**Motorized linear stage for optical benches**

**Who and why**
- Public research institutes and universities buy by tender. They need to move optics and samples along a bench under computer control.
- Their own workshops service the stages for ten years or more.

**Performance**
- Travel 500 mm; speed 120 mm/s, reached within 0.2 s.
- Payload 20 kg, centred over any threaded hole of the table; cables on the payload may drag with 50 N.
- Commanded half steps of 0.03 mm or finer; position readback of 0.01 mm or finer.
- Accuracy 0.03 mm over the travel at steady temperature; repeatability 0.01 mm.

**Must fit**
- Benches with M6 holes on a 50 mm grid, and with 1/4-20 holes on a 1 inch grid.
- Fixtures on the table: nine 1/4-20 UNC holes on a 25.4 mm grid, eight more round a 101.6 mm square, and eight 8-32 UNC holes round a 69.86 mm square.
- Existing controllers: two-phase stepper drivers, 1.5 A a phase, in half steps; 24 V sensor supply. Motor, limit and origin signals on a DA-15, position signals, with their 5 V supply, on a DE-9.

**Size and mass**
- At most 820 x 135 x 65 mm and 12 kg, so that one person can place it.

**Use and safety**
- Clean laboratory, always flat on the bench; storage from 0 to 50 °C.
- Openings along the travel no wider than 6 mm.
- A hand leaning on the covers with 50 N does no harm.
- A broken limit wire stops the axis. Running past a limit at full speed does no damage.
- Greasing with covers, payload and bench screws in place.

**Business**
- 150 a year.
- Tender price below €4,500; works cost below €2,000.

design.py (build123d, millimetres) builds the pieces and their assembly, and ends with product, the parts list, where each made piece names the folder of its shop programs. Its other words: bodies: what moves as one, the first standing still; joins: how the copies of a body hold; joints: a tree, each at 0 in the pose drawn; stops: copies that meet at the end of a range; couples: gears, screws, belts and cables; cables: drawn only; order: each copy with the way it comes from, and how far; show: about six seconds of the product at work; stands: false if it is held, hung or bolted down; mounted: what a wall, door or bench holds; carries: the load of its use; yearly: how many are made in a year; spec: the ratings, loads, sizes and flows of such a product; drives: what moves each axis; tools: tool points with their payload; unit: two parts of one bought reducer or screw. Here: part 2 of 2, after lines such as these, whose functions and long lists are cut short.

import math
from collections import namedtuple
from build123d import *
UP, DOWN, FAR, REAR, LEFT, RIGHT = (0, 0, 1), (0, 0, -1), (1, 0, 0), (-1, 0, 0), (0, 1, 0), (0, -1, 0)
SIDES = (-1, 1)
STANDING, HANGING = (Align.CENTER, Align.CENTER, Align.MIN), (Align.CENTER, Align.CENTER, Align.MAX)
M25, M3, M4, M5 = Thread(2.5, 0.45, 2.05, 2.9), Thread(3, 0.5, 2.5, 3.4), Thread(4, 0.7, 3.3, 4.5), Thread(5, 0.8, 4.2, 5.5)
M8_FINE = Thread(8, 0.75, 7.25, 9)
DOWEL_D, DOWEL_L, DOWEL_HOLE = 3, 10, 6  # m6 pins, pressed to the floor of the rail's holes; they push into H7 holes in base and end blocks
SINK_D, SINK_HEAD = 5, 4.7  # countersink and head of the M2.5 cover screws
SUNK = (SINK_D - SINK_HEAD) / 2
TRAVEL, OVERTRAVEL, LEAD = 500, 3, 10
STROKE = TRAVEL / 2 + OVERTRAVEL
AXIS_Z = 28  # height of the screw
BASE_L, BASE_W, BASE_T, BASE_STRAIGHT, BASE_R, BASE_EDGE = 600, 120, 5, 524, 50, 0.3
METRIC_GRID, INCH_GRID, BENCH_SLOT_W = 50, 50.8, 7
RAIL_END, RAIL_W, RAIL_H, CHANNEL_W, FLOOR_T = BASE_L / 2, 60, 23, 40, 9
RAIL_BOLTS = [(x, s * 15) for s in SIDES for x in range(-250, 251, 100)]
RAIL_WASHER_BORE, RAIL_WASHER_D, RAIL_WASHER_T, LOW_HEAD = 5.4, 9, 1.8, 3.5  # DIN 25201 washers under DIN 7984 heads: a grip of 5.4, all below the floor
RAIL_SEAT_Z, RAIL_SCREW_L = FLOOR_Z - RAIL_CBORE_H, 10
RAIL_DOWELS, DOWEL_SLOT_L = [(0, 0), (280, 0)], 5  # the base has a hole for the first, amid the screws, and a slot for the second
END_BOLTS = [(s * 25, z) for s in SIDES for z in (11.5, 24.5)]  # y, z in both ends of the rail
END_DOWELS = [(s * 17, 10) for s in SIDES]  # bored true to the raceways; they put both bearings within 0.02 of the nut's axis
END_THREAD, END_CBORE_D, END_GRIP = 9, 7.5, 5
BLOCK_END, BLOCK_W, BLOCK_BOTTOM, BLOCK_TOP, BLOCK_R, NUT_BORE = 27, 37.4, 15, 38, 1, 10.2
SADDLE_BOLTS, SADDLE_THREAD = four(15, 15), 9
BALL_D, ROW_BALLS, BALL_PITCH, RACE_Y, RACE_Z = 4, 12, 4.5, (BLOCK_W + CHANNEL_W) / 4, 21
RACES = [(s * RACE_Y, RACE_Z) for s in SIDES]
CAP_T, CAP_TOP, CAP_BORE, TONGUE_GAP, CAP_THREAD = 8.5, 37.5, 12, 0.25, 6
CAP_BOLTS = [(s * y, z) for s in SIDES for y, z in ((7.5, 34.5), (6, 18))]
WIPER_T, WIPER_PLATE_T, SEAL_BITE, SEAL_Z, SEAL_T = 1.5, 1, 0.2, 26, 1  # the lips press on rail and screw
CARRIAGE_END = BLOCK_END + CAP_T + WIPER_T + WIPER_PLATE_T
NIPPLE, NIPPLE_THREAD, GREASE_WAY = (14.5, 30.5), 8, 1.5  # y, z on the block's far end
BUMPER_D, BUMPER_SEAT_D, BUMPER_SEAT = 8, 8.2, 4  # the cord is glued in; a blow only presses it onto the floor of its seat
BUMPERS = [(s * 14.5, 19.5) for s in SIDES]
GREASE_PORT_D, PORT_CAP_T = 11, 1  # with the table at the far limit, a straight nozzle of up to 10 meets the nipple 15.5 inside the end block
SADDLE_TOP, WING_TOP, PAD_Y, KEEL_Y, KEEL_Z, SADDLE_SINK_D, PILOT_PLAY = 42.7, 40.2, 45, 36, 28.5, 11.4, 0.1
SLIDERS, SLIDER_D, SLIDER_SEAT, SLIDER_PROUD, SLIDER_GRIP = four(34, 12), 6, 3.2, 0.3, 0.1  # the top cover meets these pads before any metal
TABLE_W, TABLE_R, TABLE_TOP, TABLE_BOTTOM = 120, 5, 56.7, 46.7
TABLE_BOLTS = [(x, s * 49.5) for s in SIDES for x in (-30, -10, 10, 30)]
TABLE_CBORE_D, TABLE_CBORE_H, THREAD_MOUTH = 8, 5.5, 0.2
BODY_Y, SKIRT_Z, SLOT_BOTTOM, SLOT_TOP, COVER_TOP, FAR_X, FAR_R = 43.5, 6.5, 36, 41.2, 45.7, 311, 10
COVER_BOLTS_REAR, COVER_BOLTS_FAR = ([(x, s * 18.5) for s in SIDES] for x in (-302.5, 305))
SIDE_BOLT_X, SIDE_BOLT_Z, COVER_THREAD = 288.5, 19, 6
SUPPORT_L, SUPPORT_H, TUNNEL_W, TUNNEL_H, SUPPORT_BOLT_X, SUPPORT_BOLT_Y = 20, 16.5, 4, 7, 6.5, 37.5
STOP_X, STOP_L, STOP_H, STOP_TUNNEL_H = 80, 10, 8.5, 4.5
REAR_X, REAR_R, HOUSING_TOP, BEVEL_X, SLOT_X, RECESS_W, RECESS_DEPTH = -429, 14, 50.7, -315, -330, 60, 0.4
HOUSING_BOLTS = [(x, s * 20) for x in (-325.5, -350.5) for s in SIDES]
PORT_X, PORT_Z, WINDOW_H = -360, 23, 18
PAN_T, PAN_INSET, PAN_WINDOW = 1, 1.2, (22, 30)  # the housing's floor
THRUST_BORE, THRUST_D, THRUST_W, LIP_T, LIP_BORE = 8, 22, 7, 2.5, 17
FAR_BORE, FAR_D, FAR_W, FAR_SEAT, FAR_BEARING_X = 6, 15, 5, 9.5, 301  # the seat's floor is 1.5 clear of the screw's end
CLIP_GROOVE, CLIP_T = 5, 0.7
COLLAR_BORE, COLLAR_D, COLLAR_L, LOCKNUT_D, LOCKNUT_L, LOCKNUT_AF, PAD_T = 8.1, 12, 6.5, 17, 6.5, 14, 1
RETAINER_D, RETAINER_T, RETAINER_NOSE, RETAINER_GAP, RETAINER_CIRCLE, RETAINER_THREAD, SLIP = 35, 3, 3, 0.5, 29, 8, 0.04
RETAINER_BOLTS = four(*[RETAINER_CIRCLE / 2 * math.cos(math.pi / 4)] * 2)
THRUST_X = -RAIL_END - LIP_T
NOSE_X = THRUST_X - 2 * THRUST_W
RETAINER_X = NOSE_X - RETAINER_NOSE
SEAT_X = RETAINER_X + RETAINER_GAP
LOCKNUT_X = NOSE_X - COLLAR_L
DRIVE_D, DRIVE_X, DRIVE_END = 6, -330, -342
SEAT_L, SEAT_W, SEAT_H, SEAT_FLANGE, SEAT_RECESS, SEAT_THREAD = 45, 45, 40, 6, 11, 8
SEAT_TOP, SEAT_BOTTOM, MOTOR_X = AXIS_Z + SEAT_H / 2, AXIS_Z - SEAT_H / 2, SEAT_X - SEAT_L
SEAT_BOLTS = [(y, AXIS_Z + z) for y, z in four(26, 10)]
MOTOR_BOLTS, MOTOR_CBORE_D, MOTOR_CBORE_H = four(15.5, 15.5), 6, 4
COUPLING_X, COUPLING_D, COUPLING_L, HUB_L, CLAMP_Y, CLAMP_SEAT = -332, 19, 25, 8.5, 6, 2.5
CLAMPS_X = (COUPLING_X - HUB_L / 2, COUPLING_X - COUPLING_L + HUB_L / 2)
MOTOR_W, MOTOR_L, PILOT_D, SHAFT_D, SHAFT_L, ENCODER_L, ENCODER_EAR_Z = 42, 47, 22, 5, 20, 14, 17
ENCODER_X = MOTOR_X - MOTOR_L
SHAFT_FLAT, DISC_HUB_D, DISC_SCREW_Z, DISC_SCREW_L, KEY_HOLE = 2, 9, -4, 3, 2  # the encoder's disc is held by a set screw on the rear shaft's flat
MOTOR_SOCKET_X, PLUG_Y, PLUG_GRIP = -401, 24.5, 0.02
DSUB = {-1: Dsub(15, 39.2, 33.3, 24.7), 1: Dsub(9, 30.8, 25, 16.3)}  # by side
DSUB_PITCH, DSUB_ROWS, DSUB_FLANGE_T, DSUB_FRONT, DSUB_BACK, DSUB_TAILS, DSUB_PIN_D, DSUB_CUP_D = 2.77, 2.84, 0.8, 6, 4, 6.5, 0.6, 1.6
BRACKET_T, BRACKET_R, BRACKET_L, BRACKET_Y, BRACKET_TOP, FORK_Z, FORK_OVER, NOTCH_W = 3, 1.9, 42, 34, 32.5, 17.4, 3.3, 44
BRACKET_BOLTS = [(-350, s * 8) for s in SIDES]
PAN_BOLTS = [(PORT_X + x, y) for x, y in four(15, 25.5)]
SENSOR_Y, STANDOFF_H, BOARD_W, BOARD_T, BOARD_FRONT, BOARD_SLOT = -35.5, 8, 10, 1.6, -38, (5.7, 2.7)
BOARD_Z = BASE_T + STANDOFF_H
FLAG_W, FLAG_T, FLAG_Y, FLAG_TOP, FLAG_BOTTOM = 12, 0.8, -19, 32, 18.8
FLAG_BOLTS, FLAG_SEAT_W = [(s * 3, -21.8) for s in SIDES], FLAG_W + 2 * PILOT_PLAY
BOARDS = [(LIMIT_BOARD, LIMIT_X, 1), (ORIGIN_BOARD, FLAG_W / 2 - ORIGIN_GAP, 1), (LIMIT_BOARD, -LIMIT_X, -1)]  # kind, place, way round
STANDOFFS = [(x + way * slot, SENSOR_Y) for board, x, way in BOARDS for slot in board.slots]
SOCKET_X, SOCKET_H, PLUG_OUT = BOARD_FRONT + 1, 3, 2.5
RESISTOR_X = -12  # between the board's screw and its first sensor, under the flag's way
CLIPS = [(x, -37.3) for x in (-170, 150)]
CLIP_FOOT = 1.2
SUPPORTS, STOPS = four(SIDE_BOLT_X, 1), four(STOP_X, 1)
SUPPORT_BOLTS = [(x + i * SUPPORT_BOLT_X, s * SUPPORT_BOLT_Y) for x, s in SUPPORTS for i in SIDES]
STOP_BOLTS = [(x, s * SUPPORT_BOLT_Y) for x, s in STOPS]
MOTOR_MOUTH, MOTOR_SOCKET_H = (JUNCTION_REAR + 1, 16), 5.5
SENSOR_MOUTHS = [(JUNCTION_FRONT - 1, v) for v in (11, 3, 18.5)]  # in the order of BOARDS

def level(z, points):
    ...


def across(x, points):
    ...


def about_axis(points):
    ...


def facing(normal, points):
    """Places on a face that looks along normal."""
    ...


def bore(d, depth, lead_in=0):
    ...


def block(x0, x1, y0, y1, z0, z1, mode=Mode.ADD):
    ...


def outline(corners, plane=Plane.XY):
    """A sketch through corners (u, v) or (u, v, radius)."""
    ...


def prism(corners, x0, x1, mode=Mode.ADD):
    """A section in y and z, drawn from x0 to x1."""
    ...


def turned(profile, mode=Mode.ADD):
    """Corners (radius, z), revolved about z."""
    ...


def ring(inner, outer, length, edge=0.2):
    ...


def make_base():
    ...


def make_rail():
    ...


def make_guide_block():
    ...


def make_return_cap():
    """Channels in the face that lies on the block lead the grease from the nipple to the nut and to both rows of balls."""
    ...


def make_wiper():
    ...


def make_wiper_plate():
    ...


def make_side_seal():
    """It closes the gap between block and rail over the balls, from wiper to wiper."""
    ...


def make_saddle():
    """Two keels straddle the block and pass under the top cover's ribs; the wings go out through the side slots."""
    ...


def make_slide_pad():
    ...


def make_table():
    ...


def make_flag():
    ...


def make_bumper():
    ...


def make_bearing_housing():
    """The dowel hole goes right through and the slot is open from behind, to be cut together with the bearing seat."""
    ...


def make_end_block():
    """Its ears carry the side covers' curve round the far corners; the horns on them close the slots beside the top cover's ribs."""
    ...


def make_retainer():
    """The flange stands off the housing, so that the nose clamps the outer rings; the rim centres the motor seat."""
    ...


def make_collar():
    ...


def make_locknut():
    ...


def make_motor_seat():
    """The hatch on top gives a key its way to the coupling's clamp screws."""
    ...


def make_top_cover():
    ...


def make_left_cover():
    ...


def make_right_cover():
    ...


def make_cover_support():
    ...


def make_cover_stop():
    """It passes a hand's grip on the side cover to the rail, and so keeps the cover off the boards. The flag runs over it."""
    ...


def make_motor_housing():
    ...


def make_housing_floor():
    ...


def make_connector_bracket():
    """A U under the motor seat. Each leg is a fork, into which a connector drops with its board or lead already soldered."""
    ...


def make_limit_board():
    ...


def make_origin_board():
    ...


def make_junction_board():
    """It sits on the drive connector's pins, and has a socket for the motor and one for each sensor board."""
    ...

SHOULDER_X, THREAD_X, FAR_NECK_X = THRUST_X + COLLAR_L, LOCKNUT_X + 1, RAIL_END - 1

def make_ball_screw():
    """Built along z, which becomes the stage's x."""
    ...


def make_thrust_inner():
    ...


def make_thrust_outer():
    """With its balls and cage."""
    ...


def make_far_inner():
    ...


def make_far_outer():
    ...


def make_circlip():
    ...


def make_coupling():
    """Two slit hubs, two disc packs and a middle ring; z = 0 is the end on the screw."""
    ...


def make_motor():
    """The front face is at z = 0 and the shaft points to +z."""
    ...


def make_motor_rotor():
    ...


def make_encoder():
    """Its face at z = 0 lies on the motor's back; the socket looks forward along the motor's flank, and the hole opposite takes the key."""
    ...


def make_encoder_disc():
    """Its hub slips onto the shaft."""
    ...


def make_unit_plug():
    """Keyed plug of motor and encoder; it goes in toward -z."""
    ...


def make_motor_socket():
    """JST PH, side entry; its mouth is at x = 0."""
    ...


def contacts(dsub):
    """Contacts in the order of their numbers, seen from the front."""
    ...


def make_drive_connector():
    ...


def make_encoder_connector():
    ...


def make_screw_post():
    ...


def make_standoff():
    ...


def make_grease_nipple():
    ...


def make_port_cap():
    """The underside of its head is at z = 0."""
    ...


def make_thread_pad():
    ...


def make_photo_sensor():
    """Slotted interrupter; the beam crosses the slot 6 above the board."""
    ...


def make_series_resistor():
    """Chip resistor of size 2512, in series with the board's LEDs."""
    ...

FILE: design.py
def board_socket(ways):
    """JST SH, side entry; its mouth is at x = 0."""
    with BuildPart() as socket:
        block(0, 4.25, -ways / 2 - 1, ways / 2 + 1, 0, SOCKET_H)
        block(0, 2.5, -ways / 2 - 0.3, ways / 2 + 0.3, 0.8, SOCKET_H - 0.5, Mode.SUBTRACT)
    return socket.part


def board_plug(ways):
    with BuildPart() as plug:
        block(0, 2.5, -ways / 2 - 0.3 - PLUG_GRIP, ways / 2 + 0.3 + PLUG_GRIP, 0.8, SOCKET_H - 0.5)
        block(-PLUG_OUT, 0, -ways / 2 - 1, ways / 2 + 1, 0.2, SOCKET_H)
    return plug.part


def make_wire_clip():
    """The screw is at the origin, and the wires lie between the bridge and the rail."""
    wall, rail = -33.1 - CLIPS[0][1], -RAIL_W / 2 - 0.1 - CLIPS[0][1]
    with BuildPart() as clip:
        prism([(-3.2, 0), (wall, 0), (wall, 3.8), (rail, 3.8), (rail, 3.8 + CLIP_FOOT), (wall - CLIP_FOOT, 3.8 + CLIP_FOOT, 1), (wall - CLIP_FOOT, CLIP_FOOT), (-3.2, CLIP_FOOT)], -3.5, 3.5)
        with facing(UP, [(0, 0, CLIP_FOOT)]):
            bore(M25.clear, CLIP_FOOT)
    return clip.part


# ---------------------------------------------------------------- standard parts

def shank(d, length, top=0):
    tip = d / 10
    return [(0, -length), (d / 2 - tip, -length), (d / 2, tip - length), (d / 2, top)]


def key_socket(z, across_flats, depth):
    with BuildSketch(Plane.XY.offset(z)) as socket:
        RegularPolygon(across_flats / 2, 6, major_radius=False)
    extrude(socket.sketch, -depth, mode=Mode.SUBTRACT)


def cross_recess(z):
    for angle in (0, 90):
        extrude(outline([(-1.3, z + 0.1), (1.3, z + 0.1), (0.3, z - 1.2), (-0.3, z - 1.2)], Plane.XZ.rotated((0, 0, angle))), 0.25, both=True, mode=Mode.SUBTRACT)


def cap_screw(d, length):
    head, key = {2.5: (4.5, 2), 3: (5.5, 2.5), 4: (7, 3)}[d]
    with BuildPart() as screw:
        turned(shank(d, length) + [(head / 2, 0), (head / 2, 0.9 * d), (head / 2 - 0.1 * d, d), (0, d)])
        key_socket(d, key, 0.55 * d)
    return screw.part


def make_rail_screw():
    head, edge = 8.5, 0.4
    with BuildPart() as screw:
        turned(shank(M5.d, RAIL_SCREW_L) + [(head / 2, 0), (head / 2, LOW_HEAD - edge), (head / 2 - edge, LOW_HEAD), (0, LOW_HEAD)])
        key_socket(LOW_HEAD, 3, 2.7)
    return screw.part


def make_rail_washer():
    with BuildPart() as washer:
        ring(RAIL_WASHER_BORE, RAIL_WASHER_D, RAIL_WASHER_T, 0.1)
    return washer.part


def pan_screw(d, length):
    head, high = {2.5: (5, 2.1), 3: (5.6, 2.4)}[d]
    with BuildPart() as screw:
        turned(shank(d, length) + [(head / 2, 0), (head / 2, 0.45 * high), (0.3 * head, high), (0, high)])
        cross_recess(high)
    return screw.part


def make_cover_screw():
    with BuildPart() as screw:
        turned(shank(M25.d, 6, (M25.d - SINK_HEAD) / 2) + [(SINK_HEAD / 2, 0), (0, 0)])
        cross_recess(0)
    return screw.part


def make_saddle_screw():
    with BuildPart() as screw:
        turned(shank(M5.d, 12, -3.1) + [(5.6, 0), (0, 0)])
        key_socket(0, 3, 2.2)
    return screw.part


def set_screw(d, length):
    with BuildPart() as screw:
        turned(shank(d, length) + [(0, 0)])
        key_socket(0, d / 2, 0.39 * length)
    return screw.part


def make_dowel():
    with BuildPart() as dowel:
        Cylinder(DOWEL_D / 2, DOWEL_L, align=STANDING)
        chamfer(dowel.edges().filter_by(GeomType.CIRCLE), 0.3)
    return dowel.part


def make_ball():
    with BuildPart() as ball:
        Sphere(BALL_D / 2)
    return ball.part


# ---------------------------------------------------------------- places

def at(point, normal=UP):
    """A place whose z points along normal; on upright faces its y points up."""
    return Location(Plane(origin=point, x_dir=(-normal[1], normal[0], 0) if normal[2] == 0 else FAR, z_dir=normal))


def on_axis(x, normal=FAR):
    return at((x, 0, AXIS_Z), normal)


def either_end(end, x):
    """Pieces of the far end, turned round for the motor's end."""
    return Rot(0, 0, 0 if end > 0 else 180) * Pos(x, 0, 0)


def either_side(x, side):
    """Pieces of the left side, turned round for the right."""
    return Pos(x, 0, 0) * Rot(0, 0, 0 if side > 0 else 180)


BALL_PLACES = [((k - (ROW_BALLS - 1) / 2) * BALL_PITCH, y, z) for y, z in RACES for k in range(ROW_BALLS)]
BOARD_PLACES = [Pos(x, SENSOR_Y, BOARD_Z) * Rot(0, 0, 0 if way > 0 else 180) for _, x, way in BOARDS]
SOCKET_PLACES = [place * Pos(SOCKET_X, 0, BOARD_T) for place in BOARD_PLACES]
PORTS = {side: at((PORT_X, side * BRACKET_Y, PORT_Z), (0, side, 0)) for side in SIDES}
JUNCTION = PORTS[-1] * Pos(0, 0, -DSUB_BACK)
JUNCTION_SOCKETS = [JUNCTION * Pos(*mouth) * Rot(0, 0, 180) for mouth in SENSOR_MOUTHS]
MOTOR_LEAD_END = JUNCTION * Pos(*MOTOR_MOUTH, MOTOR_SOCKET_H / 2) * Rot(0, -90, 0)
LIMIT_SOCKETS, ORIGIN_SOCKETS = SOCKET_PLACES[::2] + JUNCTION_SOCKETS[::2], [SOCKET_PLACES[1], JUNCTION_SOCKETS[1]]

if __name__ == "__main__":
    ball, dowel, bumper, collar, cover_screw = make_ball(), make_dowel(), make_bumper(), make_collar(), make_cover_screw()
    cap, wiper, wiper_plate, side_seal = make_return_cap(), make_wiper(), make_wiper_plate(), make_side_seal()
    slide_pad, cover_stop, origin_socket, origin_plug = make_slide_pad(), make_cover_stop(), board_socket(4), board_plug(4)
    thrust_inner, thrust_outer, support, standoff = make_thrust_inner(), make_thrust_outer(), make_cover_support(), make_standoff()
    limit_board, sensor, limit_socket, limit_plug = make_limit_board(), make_photo_sensor(), board_socket(3), board_plug(3)
    unit_plug, post, clip, saddle_screw = make_unit_plug(), make_screw_post(), make_wire_clip(), make_saddle_screw()
    rail_screw, rail_washer, resistor = make_rail_screw(), make_rail_washer(), make_series_resistor()
    m4x12, m3x45, m3x20, m3x12, m3x10, m25x8, m25x5 = (cap_screw(*size) for size in ((4, 12), (3, 45), (3, 20), (3, 12), (3, 10), (2.5, 8), (2.5, 5)))
    pan_m25x16, pan_m25x5, pan_m3x8, pan_m3x4 = (pan_screw(*size) for size in ((2.5, 16), (2.5, 5), (3, 8), (3, 4)))
    locknut_mid, pad_z = LOCKNUT_X - LOCKNUT_L / 2, AXIS_Z + M8_FINE.d / 2

    assembly = Compound(children=[
        Location() * make_base(),  # Base-1
        Location() * make_rail(),  # Rail-1
        *[at(p) * rail_washer for p in level(RAIL_SEAT_Z, RAIL_BOLTS)],  # Rail washer
        *[at(p) * rail_screw for p in level(RAIL_SEAT_Z + RAIL_WASHER_T, RAIL_BOLTS)],  # Rail screw
        *[at(p, DOWN) * dowel for p in level(BASE_T + DOWEL_HOLE, RAIL_DOWELS)],  # Dowel
        *[at(p, (end, 0, 0)) * dowel for end in SIDES for p in across(end * (RAIL_END - DOWEL_HOLE), END_DOWELS)],  # Dowel

        Location() * make_guide_block(),  # Guide block-1
        on_axis(0) * make_ball_screw(),  # Ball screw-1
        at((CARRIAGE_END, *NIPPLE), FAR) * make_grease_nipple(),  # Grease nipple-1
        either_end(-1, CARRIAGE_END) * at((0, *NIPPLE), FAR) * pan_m3x8,  # Blanking screw-1
        *[Pos(p) * ball for p in BALL_PLACES],  # Guide ball
        *[either_end(end, BLOCK_END) * cap for end in SIDES],  # Return cap
        *[either_end(end, BLOCK_END + CAP_T) * wiper for end in SIDES],  # Wiper
        *[either_end(end, CARRIAGE_END - WIPER_PLATE_T) * wiper_plate for end in SIDES],  # Wiper plate
        *[either_side(0, side) * side_seal for side in SIDES],  # Side seal
        *[at(p, (end, 0, 0)) * pan_m25x16 for end in SIDES for p in across(end * CARRIAGE_END, CAP_BOLTS)],  # Cap screw

        Location() * make_bearing_housing(),  # Bearing housing-1
        Location() * make_end_block(),  # End block-1
        at((FAR_X, *NIPPLE), FAR) * make_port_cap(),  # Port cap-1
        *[at(p, (end, 0, 0)) * m4x12 for end in SIDES for p in across(end * (RAIL_END + END_GRIP), END_BOLTS)],  # End screw
        *[at(p, (-end, 0, 0)) * bumper for end in SIDES for p in across(end * (RAIL_END + BUMPER_SEAT), BUMPERS)],  # Bumper
        *[on_axis(x, REAR) * collar for x in (SHOULDER_X, NOSE_X)],  # Collar
        *[on_axis(THRUST_X - k * THRUST_W, REAR) * thrust_inner for k in range(2)],  # Thrust bearing inner
        *[on_axis(THRUST_X - k * THRUST_W, REAR) * thrust_outer for k in range(2)],  # Thrust bearing outer
        on_axis(RETAINER_X, REAR) * make_retainer(),  # Retainer-1
        *[at(p, REAR) * m3x10 for p in across(RETAINER_X - RETAINER_T, about_axis(RETAINER_BOLTS))],  # Retainer screw
        on_axis(LOCKNUT_X, REAR) * make_locknut(),  # Locknut-1
        Pos(locknut_mid, 0, pad_z) * make_thread_pad(),  # Thread pad-1
        Pos(locknut_mid, 0, pad_z + PAD_T + 3) * set_screw(3, 3),  # Locknut set screw-1
        on_axis(FAR_BEARING_X) * make_far_inner(),  # Far bearing inner-1
        on_axis(FAR_BEARING_X) * make_far_outer(),  # Far bearing outer-1
        on_axis(FAR_BEARING_X + FAR_W) * Rot(0, 0, -90) * make_circlip(),  # Circlip-1

        on_axis(COUPLING_X, REAR) * make_coupling(),  # Coupling-1
        *[Pos(x, -CLAMP_Y, AXIS_Z + CLAMP_SEAT) * m25x8 for x in CLAMPS_X],  # Clamp screw
        Location() * make_motor_seat(),  # Motor seat-1
        *[at(p, REAR) * m3x12 for p in across(SEAT_X - SEAT_FLANGE, SEAT_BOLTS)],  # Seat screw
        on_axis(MOTOR_X) * make_motor(),  # Motor-1
        on_axis(MOTOR_X) * make_motor_rotor(),  # Motor rotor-1
        *[at(p, FAR) * m3x45 for p in across(SEAT_X - MOTOR_CBORE_H, about_axis(MOTOR_BOLTS))],  # Motor screw
        on_axis(ENCODER_X) * make_encoder(),  # Encoder-1
        on_axis(ENCODER_X) * make_encoder_disc(),  # Encoder disc-1
        at((ENCODER_X + DISC_SCREW_Z, -SHAFT_FLAT - DISC_SCREW_L, AXIS_Z), RIGHT) * set_screw(M3.d, DISC_SCREW_L),  # Disc set screw-1
        *[at((ENCODER_X - 2, 0, AXIS_Z + side * ENCODER_EAR_Z), REAR) * pan_m25x5 for side in SIDES],  # Encoder screw
        at((MOTOR_SOCKET_X, -PLUG_Y, AXIS_Z), FAR) * unit_plug,  # Motor plug-1
        MOTOR_LEAD_END * unit_plug,  # Motor plug-2
        at((ENCODER_X, PLUG_Y, AXIS_Z), FAR) * unit_plug,  # Encoder plug-1

        Location() * make_connector_bracket(),  # Connector bracket-1
        *[at(p, DOWN) * pan_m3x8 for p in level(SKIRT_Z, BRACKET_BOLTS)],  # Bracket screw
        PORTS[-1] * make_drive_connector(),  # Drive connector-1
        JUNCTION * Pos(0, 0, -BOARD_T) * make_junction_board(),  # Junction board-1
        JUNCTION * Pos(*MOTOR_MOUTH) * make_motor_socket(),  # Motor socket-1
        PORTS[1] * make_encoder_connector(),  # Encoder connector-1
        *[PORTS[side] * Pos(end * DSUB[side].posts / 2, 0, DSUB_FLANGE_T) * Rot(0, 0, 30) * post for side in SIDES for end in SIDES],  # Screw post

        *[at(p) * standoff for p in level(BASE_T, STANDOFFS)],  # Standoff
        *[place * limit_board for place in BOARD_PLACES[::2]],  # Limit board
        BOARD_PLACES[1] * make_origin_board(),  # Origin board-1
        *[place * Pos(x, 0, BOARD_T) * sensor for place, (kind, *_) in zip(BOARD_PLACES, BOARDS) for x in kind.sensors],  # Photo sensor
        *[place * Pos(RESISTOR_X, 0, BOARD_T) * resistor for place in BOARD_PLACES],  # Series resistor
        *[place * limit_socket for place in LIMIT_SOCKETS],  # Limit socket
        *[place * limit_plug for place in LIMIT_SOCKETS],  # Limit plug
        *[place * origin_socket for place in ORIGIN_SOCKETS],  # Origin socket
        *[place * origin_plug for place in ORIGIN_SOCKETS],  # Origin plug
        *[at(p) * m25x5 for p in level(BOARD_Z + BOARD_T, STANDOFFS)],  # Board screw
        *[at(p) * clip for p in level(BASE_T, CLIPS)],  # Wire clip
        *[at(p) * pan_m25x5 for p in level(BASE_T + CLIP_FOOT, CLIPS)],  # Clip screw

        Location() * make_saddle(),  # Saddle-1
        *[at(p) * saddle_screw for p in level(SADDLE_TOP - 0.1, SADDLE_BOLTS)],  # Saddle screw
        *[at(p) * slide_pad for p in level(SADDLE_TOP - SLIDER_SEAT, SLIDERS)],  # Slide pad
        Location() * make_flag(),  # Flag-1
        *[at(p, DOWN) * pan_m25x5 for p in level(FLAG_TOP - FLAG_T, FLAG_BOLTS)],  # Flag screw
        Location() * make_table(),  # Table-1
        *[at(p) * m4x12 for p in level(TABLE_TOP - TABLE_CBORE_H, TABLE_BOLTS)],  # Table screw

        *[either_side(*place) * support for place in SUPPORTS],  # Cover support
        *[at(p) * m3x20 for p in level(BASE_T + SUPPORT_H, SUPPORT_BOLTS)],  # Support screw
        *[either_side(*place) * cover_stop for place in STOPS],  # Cover stop
        *[at(p) * m3x12 for p in level(BASE_T + STOP_H, STOP_BOLTS)],  # Stop screw
        Location() * make_right_cover(),  # Right cover-1
        Location() * make_left_cover(),  # Left cover-1
        Location() * make_motor_housing(),  # Motor housing-1
        Location() * make_top_cover(),  # Top cover-1
        *[at((end * SIDE_BOLT_X, side * (BODY_Y - SUNK), SIDE_BOLT_Z), (0, side, 0)) * cover_screw for side in SIDES for end in SIDES],  # Cover screw
        *[at(p) * cover_screw for p in level(HOUSING_TOP - SUNK, HOUSING_BOLTS) + level(COVER_TOP - SUNK, COVER_BOLTS_REAR + COVER_BOLTS_FAR)],  # Cover screw
        Location() * make_housing_floor(),  # Housing floor-1
        *[at(p, DOWN) * pan_m3x4 for p in level(SKIRT_Z - PAN_T, PAN_BOLTS)],  # Floor screw
    ])


# ---------------------------------------------------------------- wiring

def wire(d, colour, *points):
    return {"d": d, "finish": f"{colour} plastic", "through": [["frame", [round(v, 2) for v in point], list(way)] for point, way in points]}


def sensor_wire(lane, row, colour):
    """From a board's plug down to the rail's foot, under the clips, through the tunnels and up to its plug on the junction board."""
    kind, x, way = BOARDS[lane]
    contact = Pos(-PLUG_OUT, (len(kind.sensors) + 1) / 2 - row, SOCKET_H / 2)
    plug, end = (tuple((socket * contact).position) for socket in (SOCKET_PLACES[lane], JUNCTION_SOCKETS[lane]))
    y, z = -RAIL_W / 2 - 0.6 - 0.9 * lane, BASE_T + 0.5 + 0.9 * row
    if way > 0:
        drop = [((plug[0] - 24, y, z), REAR)]
    else:
        drop = [((plug[0] + 5, (plug[1] + y) / 2, (plug[2] + z) / 2), DOWN), ((plug[0] - 1, y, z), REAR)]
    return wire(0.8, colour, (plug, (-way, 0, 0)), *drop, ((-SIDE_BOLT_X + SUPPORT_L / 2, y, z), REAR), ((-RAIL_END, y, z + 2), REAR),
                ((SEAT_X + 4 + 0.6 * row, y, (z + end[2]) / 2), (-1, 0, 1.5)), (end, REAR))


def motor_wire(row, colour):
    """From the motor's plug, in an S, to its plug on the junction board."""
    offset = (1.5 - row) * 2
    return wire(1.1, colour, ((MOTOR_SOCKET_X + 3, -PLUG_Y, AXIS_Z + offset), FAR), (tuple((MOTOR_LEAD_END * Pos(0, offset, 3)).position), FAR))


def encoder_wire(row, pin, colour):
    """From the encoder's plug, through a bow of slack, and down into a solder cup."""
    u, v = contacts(DSUB[1])[pin - 1]
    cup, offset = (PORT_X - u, BRACKET_Y - DSUB_TAILS, PORT_Z + v), 3.5 - row
    y, z = SEAT_W / 2 + 1, AXIS_Z + 7 + 0.9 * offset
    return wire(0.8, colour, ((ENCODER_X + 3, PLUG_Y, AXIS_Z + 1.25 * offset), FAR), ((ENCODER_X + 18, BRACKET_Y, z - 3), FAR), ((PORT_X - 18, y, z), FAR),
                ((cup[0] - 4.5, y, z), FAR), ((cup[0], y, cup[2] + 4), DOWN), (cup, LEFT))


# ---------------------------------------------------------------- product

def copies(name, first, last=None):
    """copies("Pin", 3): Pin-1 to Pin-3; copies("Pin", 2, 3): Pin-2 and Pin-3."""
    return [f"{name}-{k}" for k in (range(1, first + 1) if last is None else range(first, last + 1))]


def put(names, way=UP, travel=70):
    return {"put": [names] if isinstance(names, str) else names, "from": list(way), "travel": travel}


def group(name, first, *steps):
    return {"group": name, "steps": [{"put": [first] if isinstance(first, str) else first}, *steps]}


def made(name, material, finish):
    return {name: {"folder": name.lower().replace(" ", "_"), "material": material, "finish": finish}}


def thread(male, size, start, end):
    return {"male": male, "d": size.d, "pitch": size.pitch, "from": list(start), "to": list(end)}


def bought(name, what, finish=None, material=None, grams=None, threads=None):
    return {name: {key: value for key, value in dict(bought=what, finish=finish, material=material, grams=grams, threads=threads).items() if value}}


def plug_in(names, *path):
    return {"put": names, "path": [list(move) for move in path]}


def filled(board, way=UP):
    """A board is built aside, with all that is soldered to it."""
    return group(board, board, put(SOLDERED[board], way, 15))


ALUMINIUM, EXTRUSION, STAINLESS = "aluminium 6061-T6", "aluminium 6063-T6", "stainless steel 304"
ANODISED, BLACK_STEEL, BRIGHT = "#3e3e3e anodised aluminium", "blackened steel", "stainless steel"
GUIDE = ("U-rail guide actuator 60 x 33 x 600 with ground ball screw 10 x 10, precision grade, preloaded and sealed; "
         "static rating 20 kN, 166 N m in pitch and yaw, 428 N m in roll")
GUIDE_CARRIAGE = ["Guide block-1", "Grease nipple-1", "Blanking screw-1", *copies("Guide ball", len(BALL_PLACES)), *copies("Return cap", 2), *copies("Wiper", 2),
                  *copies("Wiper plate", 2), *copies("Side seal", 2), *copies("Cap screw", 8)]
THRUST_BEARING = "angular contact ball bearing 708, 8 x 22 x 7, matched for light preload"
MOTOR = "stepper motor NEMA 17, two-phase bipolar, 1.8 deg, 1.5 A, 0.6 N m, double shaft"
ENCODER = "optical rotary encoder 500 pulses with index, 5 V 50 mA, line driver"
SOLDERED = {"Limit board-1": ["Photo sensor-1", "Series resistor-1", "Limit socket-1"],
            "Limit board-2": ["Photo sensor-4", "Series resistor-3", "Limit socket-2"],
            "Origin board-1": ["Photo sensor-2", "Photo sensor-3", "Series resistor-2", "Origin socket-1"],
            "Junction board-1": ["Drive connector-1", "Motor socket-1", "Limit socket-3", "Limit socket-4", "Origin socket-2"]}
RUNNING_TORQUE, HOLDING_TORQUE, EFFICIENCY = 0.3, 0.6, 0.9  # N m
NEWTONS_PER_NM = 2 * math.pi * EFFICIENCY * 1000 / LEAD

product = {
    "name": "Motorized linear stage, 500 mm",
    "yearly": 150,
    "pieces": {
        **made("Base", "mild steel S235", "#141414 blackened steel"),
        **made("Bumper", "TPU", "#c98a2b plastic"),
        **made("Saddle", ALUMINIUM, ANODISED),
        **made("Slide pad", "acetal (POM)", "black plastic"),
        **made("Table", ALUMINIUM, ANODISED),
        **made("Flag", STAINLESS, BRIGHT),
        **made("Bearing housing", ALUMINIUM, ANODISED),
        **made("End block", ALUMINIUM, ANODISED),
        **made("Retainer", "steel C45", BLACK_STEEL),
        **made("Collar", "steel C45", BLACK_STEEL),
        **made("Locknut", "steel C45", BLACK_STEEL),
        **made("Motor seat", ALUMINIUM, ANODISED),
        **made("Top cover", EXTRUSION, ANODISED),
        **made("Left cover", EXTRUSION, ANODISED),
        **made("Right cover", EXTRUSION, ANODISED),
        **made("Cover support", ALUMINIUM, ANODISED),
        **made("Cover stop", ALUMINIUM, ANODISED),
        **made("Motor housing", ALUMINIUM, ANODISED),
        **made("Housing floor", "aluminium 5052-H32", ANODISED),
        **made("Connector bracket", "steel DC01", BLACK_STEEL),
        **made("Limit board", "FR4", "green plastic"),
        **made("Origin board", "FR4", "green plastic"),
        **made("Junction board", "FR4", "black plastic"),
        **bought("Rail", GUIDE, BLACK_STEEL, "steel C45", 3770,
                 [thread(False, M4, (end * RAIL_END, y, z), (end * (RAIL_END - END_THREAD), y, z)) for end in SIDES for y, z in END_BOLTS]),
        **bought("Guide block", GUIDE, BLACK_STEEL, "case-hardening steel 16MnCr5", 310,
                 [thread(False, M5, (x, y, BLOCK_TOP), (x, y, BLOCK_TOP - SADDLE_THREAD)) for x, y in SADDLE_BOLTS]
                 + [thread(False, M25, (end * BLOCK_END, y, z), (end * (BLOCK_END - CAP_THREAD), y, z)) for end in SIDES for y, z in CAP_BOLTS]),
        **bought("Ball screw", GUIDE, "steel", "bearing steel 100Cr6", 360, [thread(True, M8_FINE, (0, 0, DRIVE_X), (0, 0, THREAD_X))]),
        **bought("Guide ball", GUIDE, "chrome", "bearing steel 100Cr6", 0.26),

        **bought("Return cap", GUIDE, "black plastic", "acetal (POM)", 8, [thread(False, M3, (CAP_T, *NIPPLE), (GREASE_WAY, *NIPPLE))]),
        **bought("Wiper", GUIDE, "black rubber", "rubber NBR", 1.5),
        **bought("Wiper plate", GUIDE, BRIGHT, STAINLESS, 5.5),
        **bought("Side seal", GUIDE, "black rubber", "rubber NBR", 0.1),
        **bought("Cap screw", GUIDE, "zinc steel", "bolt steel 23MnB4", 0.8, [thread(True, M25, (0, 0, 0), (0, 0, -16))]),
        **bought("Grease nipple", GUIDE, "brass", "brass C360", 1, [thread(True, M3, (0, 0, 0), (0, 0, -NIPPLE_THREAD))]),
        **bought("Blanking screw", GUIDE, "zinc steel", "bolt steel 23MnB4", 0.7, [thread(True, M3, (0, 0, 0), (0, 0, -NIPPLE_THREAD))]),
        **bought("Port cap", f"push-in blanking plug for a hole of {GREASE_PORT_D}", "black rubber", "rubber NBR", 0.5),
        **bought("Thrust bearing inner", THRUST_BEARING, "steel", "bearing steel 100Cr6", 4),
        **bought("Thrust bearing outer", THRUST_BEARING, "steel", "bearing steel 100Cr6", 8),
        **bought("Far bearing inner", "BEARING 696"),
        **bought("Far bearing outer", "BEARING 696"),
        **bought("Circlip", f"DIN6799 {CLIP_GROOVE}"),
        **bought("Thread pad", "brass set piece 2.4 x 1 for M3 set screws", "brass", "brass C360", 0.04),
        **bought("Coupling", "clamping disc coupling 19 x 25, bores 5 and 6, 1 N m", "aluminium", "aluminium 7075-T6", 16,
                 [thread(False, M25, (CLAMP_Y, -0.4, z), (CLAMP_Y, -7, z)) for z in (HUB_L / 2, COUPLING_L - HUB_L / 2)]),
        **bought("Motor", MOTOR, "#1c1c1c paint", "steel DC01", 270, [thread(False, M3, (x, y, 0), (x, y, -5)) for x, y in MOTOR_BOLTS]
                 + [thread(False, M25, (0, side * ENCODER_EAR_Z, -MOTOR_L), (0, side * ENCODER_EAR_Z, 5 - MOTOR_L)) for side in SIDES]),
        **bought("Motor rotor", MOTOR, "steel", "stainless steel 303", 100),
        **bought("Encoder", ENCODER, "black plastic", "PBT-GF30", 16),
        **bought("Encoder disc", ENCODER, "aluminium", ALUMINIUM, 2, [thread(False, M3, (-DISC_HUB_D / 2, 0, DISC_SCREW_Z), (-SHAFT_FLAT, 0, DISC_SCREW_Z))]),
        **bought("Disc set screw", ENCODER, BLACK_STEEL, "bolt steel 23MnB4", 0.14, [thread(True, M3, (0, 0, 0), (0, 0, -DISC_SCREW_L))]),
        **bought("Motor plug", "crimp plug JST PH, 4 ways, 2 A, keyed", "white plastic", "PA6", 0.4),
        **bought("Motor socket", "board socket JST PH, 4 ways, 2 A", "#efe8d4 plastic", "PA6", 0.4),
        **bought("Encoder plug", "crimp plug JST GH, 8 ways, 1 A, keyed", "white plastic", "PA6", 0.4),
        **bought("Drive connector", "D-sub connector DA-15, straight board pins, 5 A", "#e7e6e1 nickel", "steel DC01", 9),
        **bought("Encoder connector", "D-sub connector DE-9, solder cups, 5 A", "#e7e6e1 nickel", "steel DC01", 6),
        **bought("Screw post", "D-sub screw post, 4-40 UNC inside, M3 outside", "#e7e6e1 nickel", "brass C360", 1, [thread(True, M3, (0, 0, 0), (0, 0, -4))]),
        **bought("Standoff", "hexagon standoff M2.5 x 8, male and female", "brass", "brass C360", 1,
                 [thread(True, M25, (0, 0, 0), (0, 0, -4)), thread(False, M25, (0, 0, STANDOFF_H), (0, 0, 1.5))]),
        **bought("Photo sensor", "slotted photo interrupter TCST1030, 3.1 mm gap", "black plastic", "PC", 0.3),
        **bought("Series resistor", "chip resistor 2512, 1.5 kohm, 1 W", "black plastic", "FR4", 0.04),
        **bought("Limit socket", "board socket JST SH, 3 ways, 1 A", "#efe8d4 plastic", "PA6", 0.1),
        **bought("Origin socket", "board socket JST SH, 4 ways, 1 A", "#efe8d4 plastic", "PA6", 0.1),
        **bought("Limit plug", "crimp plug JST SH, 3 ways, 1 A, keyed", "white plastic", "PA6", 0.1),
        **bought("Origin plug", "crimp plug JST SH, 4 ways, 1 A, keyed", "white plastic", "PA6", 0.1),
        **bought("Wire clip", "nylon half clamp for a 3 mm wire bundle", "white plastic", "PA6", 0.2),
        **bought("Dowel", f"ISO2338 {DOWEL_D}x{DOWEL_L}"),
        **bought("Cover screw", "countersunk cross-recess screw ISO 7046 M2.5x6", "#3e3e3e blackened steel", "bolt steel 23MnB4", 0.25,
                 [thread(True, M25, (0, 0, -1.1), (0, 0, -6))]),
        **bought("Rail screw", f"low-head socket cap screw DIN 7984 M5x{RAIL_SCREW_L}", BLACK_STEEL, "bolt steel 23MnB4", 2.8,
                 [thread(True, M5, (0, 0, 0), (0, 0, -RAIL_SCREW_L))]),
        **bought("Rail washer", f"wedge lock washer pair DIN 25201 M5, {RAIL_WASHER_BORE} x {RAIL_WASHER_D} x {RAIL_WASHER_T}", "zinc steel", "steel C45", 0.5),
        **bought("Table screw", "ISO4762 M4x12", BRIGHT),
        **{name: {"bought": size} for name, size in {
            "End screw": "ISO4762 M4x12", "Retainer screw": "ISO4762 M3x10", "Seat screw": "ISO4762 M3x12",
            "Motor screw": "ISO4762 M3x45", "Support screw": "ISO4762 M3x20", "Clamp screw": "ISO4762 M2.5x8", "Saddle screw": "ISO10642 M5x12",
            "Stop screw": "ISO4762 M3x12", "Locknut set screw": "ISO4026 M3x3", "Encoder screw": "ISO7045 M2.5x5",
            "Board screw": "ISO4762 M2.5x5", "Clip screw": "ISO7045 M2.5x5", "Flag screw": "ISO7045 M2.5x5", "Bracket screw": "ISO7045 M3x8",
            "Floor screw": "ISO7045 M3x4"}.items()},
    },
    "bodies": {
        "frame": ["Base-1"],
        "carriage": [*GUIDE_CARRIAGE, "Saddle-1", "Flag-1", "Table-1", *copies("Saddle screw", 4), *copies("Slide pad", 4), *copies("Flag screw", 2),
                     *copies("Table screw", 8)],
        "screw": ["Ball screw-1", *copies("Collar", 2), *copies("Thrust bearing inner", 2), "Locknut-1", "Thread pad-1", "Locknut set screw-1",
                  "Far bearing inner-1", "Circlip-1", "Coupling-1", *copies("Clamp screw", 2), "Motor rotor-1", "Encoder disc-1", "Disc set screw-1"],
    },
    "joins": [
        *[[dowel, "Rail-1", "press"] for dowel in copies("Dowel", 6)], *[[pad, "Saddle-1", "press"] for pad in copies("Slide pad", 4)],
        ["Port cap-1", "End block-1", "press"],
        *[[bumper, "Bearing housing-1", "glue"] for bumper in copies("Bumper", 2)], *[[bumper, "End block-1", "glue"] for bumper in copies("Bumper", 3, 4)],
        ["Coupling-1", "Ball screw-1", "clamp"], ["Coupling-1", "Motor rotor-1", "clamp"],
        ["Far bearing inner-1", "Ball screw-1", "press"],
        *[[outer, "Bearing housing-1", "press"] for outer in copies("Thrust bearing outer", 2)],
        ["Motor plug-1", "Motor-1", "press"], ["Motor plug-2", "Motor socket-1", "press"], ["Encoder plug-1", "Encoder-1", "press"],
        *[[f"{kind} plug-{k}", f"{kind} socket-{k}", "press"] for kind, count in (("Limit", 4), ("Origin", 2)) for k in range(1, count + 1)],
        *[[part, board, "solder"] for board, parts in SOLDERED.items() for part in parts],
    ],
    "joints": [
        {"name": "x", "type": "slide", "on": "frame", "moves": "carriage", "at": [0, 0, RACE_Z], "axis": list(REAR), "range": [-STROKE, STROKE]},
        {"name": "screw", "type": "hinge", "on": "frame", "moves": "screw", "at": [NOSE_X + THRUST_W, 0, AXIS_Z], "axis": list(FAR)},
    ],
    "stops": [{"joint": "x", "at": STROKE, "between": ["Wiper plate-1", "Bumper-1"]}, {"joint": "x", "at": -STROKE, "between": ["Wiper plate-2", "Bumper-3"]}],
    "couples": [{"follows": "screw", "drive": "x", "ratio": 360 / LEAD, "between": ["Ball screw-1", "Guide block-1"], "unit": True}],
    # Rated from the torque at 720 rpm, peak from the holding torque. Without current the screw can be driven back by hand.
    "drives": [{"joint": "x", "by": ["Motor-1", "Motor rotor-1"], "rated": round(RUNNING_TORQUE * NEWTONS_PER_NM), "peak": round(HOLDING_TORQUE * NEWTONS_PER_NM),
                "speed": 120, "brake": False}],
    "tools": [{"on": "Table-1", "at": [0, 0, TABLE_TOP], "payload_kg": 20}],
    "carries": [{"on": ["Table-1"], "newtons": 196}],
    "stands": False,
    "mounted": ["Base-1"],
    # The controller, with the 24 V supply, the chopper driver and the stop button that cuts it, stands apart. The stage has no brake and no fan.
    # Motor: 1.5 A a phase from the driver, on DA-15 pins 1, 2 (phase A) and 3, 4 (phase B), through the junction board and an AWG 24 lead.
    # Sensors: 24 V, 45 mA in all, from DA-15 pin 8, return on pin 6; the junction board shares them out to an AWG 28 lead for each sensor board.
    # Their open collectors go to the controller's inputs: pin 11 limit at the motor, 12 far limit, 7 origin, 14 near-origin.
    # Encoder: 5 V, 50 mA from DE-9 pin 1, return on pin 2; A, /A, B, /B go to the controller's counter on pins 3, 4, 5 and 9, the index Z, /Z on 6 and 7.
    # Home is the first index pulse past the origin sensor's edge, so it repeats to one count; the sensor only picks the turn.
    # All leads are made on the bench. The encoder's has one wire in each cup of its connector; the others have a keyed plug at both ends.
    "cables": [
        *[motor_wire(row, colour) for row, colour in enumerate(("black", "green", "red", "blue"))],
        *[encoder_wire(row, pin, colour) for row, (pin, colour) in enumerate(
            ((5, "yellow"), (9, "orange"), (4, "green"), (3, "white"), (7, "grey"), (2, "black"), (6, "blue"), (1, "red")))],
        *[sensor_wire(lane, row, colour) for lane, outputs in enumerate((("white",), ("green", "yellow"), ("grey",)))
          for row, colour in enumerate(("brown", "blue", *outputs))],
    ],
    # Dowels place the rail and both end blocks. The coupling is clamped with the index half a turn from the origin sensor's edge.
    # Screws in the carriage and the set screws get medium thread locker; so do the covers' far screws, which take 0.2 N m and let the covers slide.
    "order": [
        {"put": ["Base-1"]},
        group("guide", ["Rail-1", "Ball screw-1", *GUIDE_CARRIAGE],
              put(copies("Dowel", 2), DOWN, 20), put(copies("Dowel", 3, 4), REAR, 20), put(copies("Dowel", 5, 6), FAR, 20)),
        put("@guide"), put(copies("Rail washer", len(RAIL_BOLTS))), put(copies("Rail screw", len(RAIL_BOLTS))),
        put("Collar-1", REAR),
        group("bearing housing", "Bearing housing-1", put(copies("Bumper", 2), FAR, 20),
              put(["Thrust bearing inner-1", "Thrust bearing outer-1"], REAR, 30), put(["Thrust bearing inner-2", "Thrust bearing outer-2"], REAR, 30),
              put("Retainer-1", REAR, 30), put(copies("Retainer screw", 4), REAR, 30)),
        put("@bearing housing", REAR), put(copies("End screw", 4), REAR),
        put("Collar-2", REAR), put("Locknut-1", REAR), put("Thread pad-1"), put("Locknut set screw-1"),
        put(["Far bearing inner-1", "Far bearing outer-1"], FAR, 20), put("Circlip-1"),
        group("end block", "End block-1", put(copies("Bumper", 3, 4), REAR, 20)), put("@end block", FAR, 30), put(copies("End screw", 5, 8), FAR, 30),
        put("Coupling-1", REAR),
        group("motor", "Motor seat-1", put(["Motor-1", "Motor rotor-1"], REAR), put(copies("Motor screw", 4), FAR),
              put(["Encoder-1", "Encoder disc-1", "Disc set screw-1"], REAR, 30), put(copies("Encoder screw", 2), REAR, 30)),
        put("@motor", REAR), put(copies("Seat screw", 4), REAR, 120), put(copies("Clamp screw", 2)),
        group("connectors", "Connector bracket-1", filled("Junction board-1", RIGHT), put("@Junction board-1", UP, 30), put(copies("Screw post", 2), RIGHT, 20),
              put("Encoder connector-1", UP, 30), put(copies("Screw post", 3, 4), LEFT, 20)),
        put("@connectors", DOWN, 50), put(copies("Bracket screw", 2), DOWN, 20),
        plug_in(["Motor plug-1"], (8, 0, 0), (0, -40, 0)), plug_in(["Motor plug-2"], (-8, 0, 0), (0, -40, 0)), plug_in(["Encoder plug-1"], (8, 0, 0), (0, 40, 0)),
        put(copies("Standoff", len(STANDOFFS))),
        *[step for board in ("Limit board-1", "Origin board-1", "Limit board-2") for step in (filled(board), put(f"@{board}"))],
        put(copies("Board screw", len(STANDOFFS))),
        plug_in(["Limit plug-1", "Origin plug-1"], (-6, 0, 0), (0, 0, 50)), plug_in(["Limit plug-2"], (6, 0, 0), (0, 0, 50)),
        plug_in(["Limit plug-3", "Limit plug-4", "Origin plug-2"], (4, 0, 0), (0, -40, 0)),
        put(copies("Wire clip", len(CLIPS))), put(copies("Clip screw", len(CLIPS))),
        put(copies("Cover support", 4)), put(copies("Support screw", 8)), put(copies("Cover stop", 4)), put(copies("Stop screw", 4)),
        group("saddle", "Saddle-1", put(copies("Slide pad", 4), UP, 20), put("Flag-1", DOWN, 30), put(copies("Flag screw", 2), DOWN, 30)),
        put("@saddle"), put(copies("Saddle screw", 4)),
        put("Right cover-1", RIGHT, 40), put(copies("Cover screw", 2), RIGHT, 30), put("Left cover-1", LEFT, 40), put(copies("Cover screw", 3, 4), LEFT, 30),
        put("Motor housing-1"), put(copies("Cover screw", 5, 8)), put("Housing floor-1", DOWN, 20), put(copies("Floor screw", 4), DOWN, 20),
        put("Top cover-1"), put(copies("Cover screw", 9, 12)), put("Port cap-1", FAR, 20),
        put("Table-1"), put(copies("Table screw", 8)),
    ],
    "show": [{"move": {"x": x}, "seconds": seconds, "steady": True} for x, seconds in ((TRAVEL / 2, 2.1), (-TRAVEL / 2, 4.2), (0, 2.1))],
    "spec": {
        "size": [FAR_X + PORT_CAP_T - REAR_X, BASE_W, TABLE_TOP], "grams": 10200, "volts": 24,
        "mates": [["Motor seat-1", "NEMA 17"], ["Table-1", "1/4-20"]],
        "loads": [{"on": "Table-1", "newtons": 196, "way": list(DOWN), "at": [x, x, TABLE_TOP]} for x in (0, INCH_GRID)],
    },
}
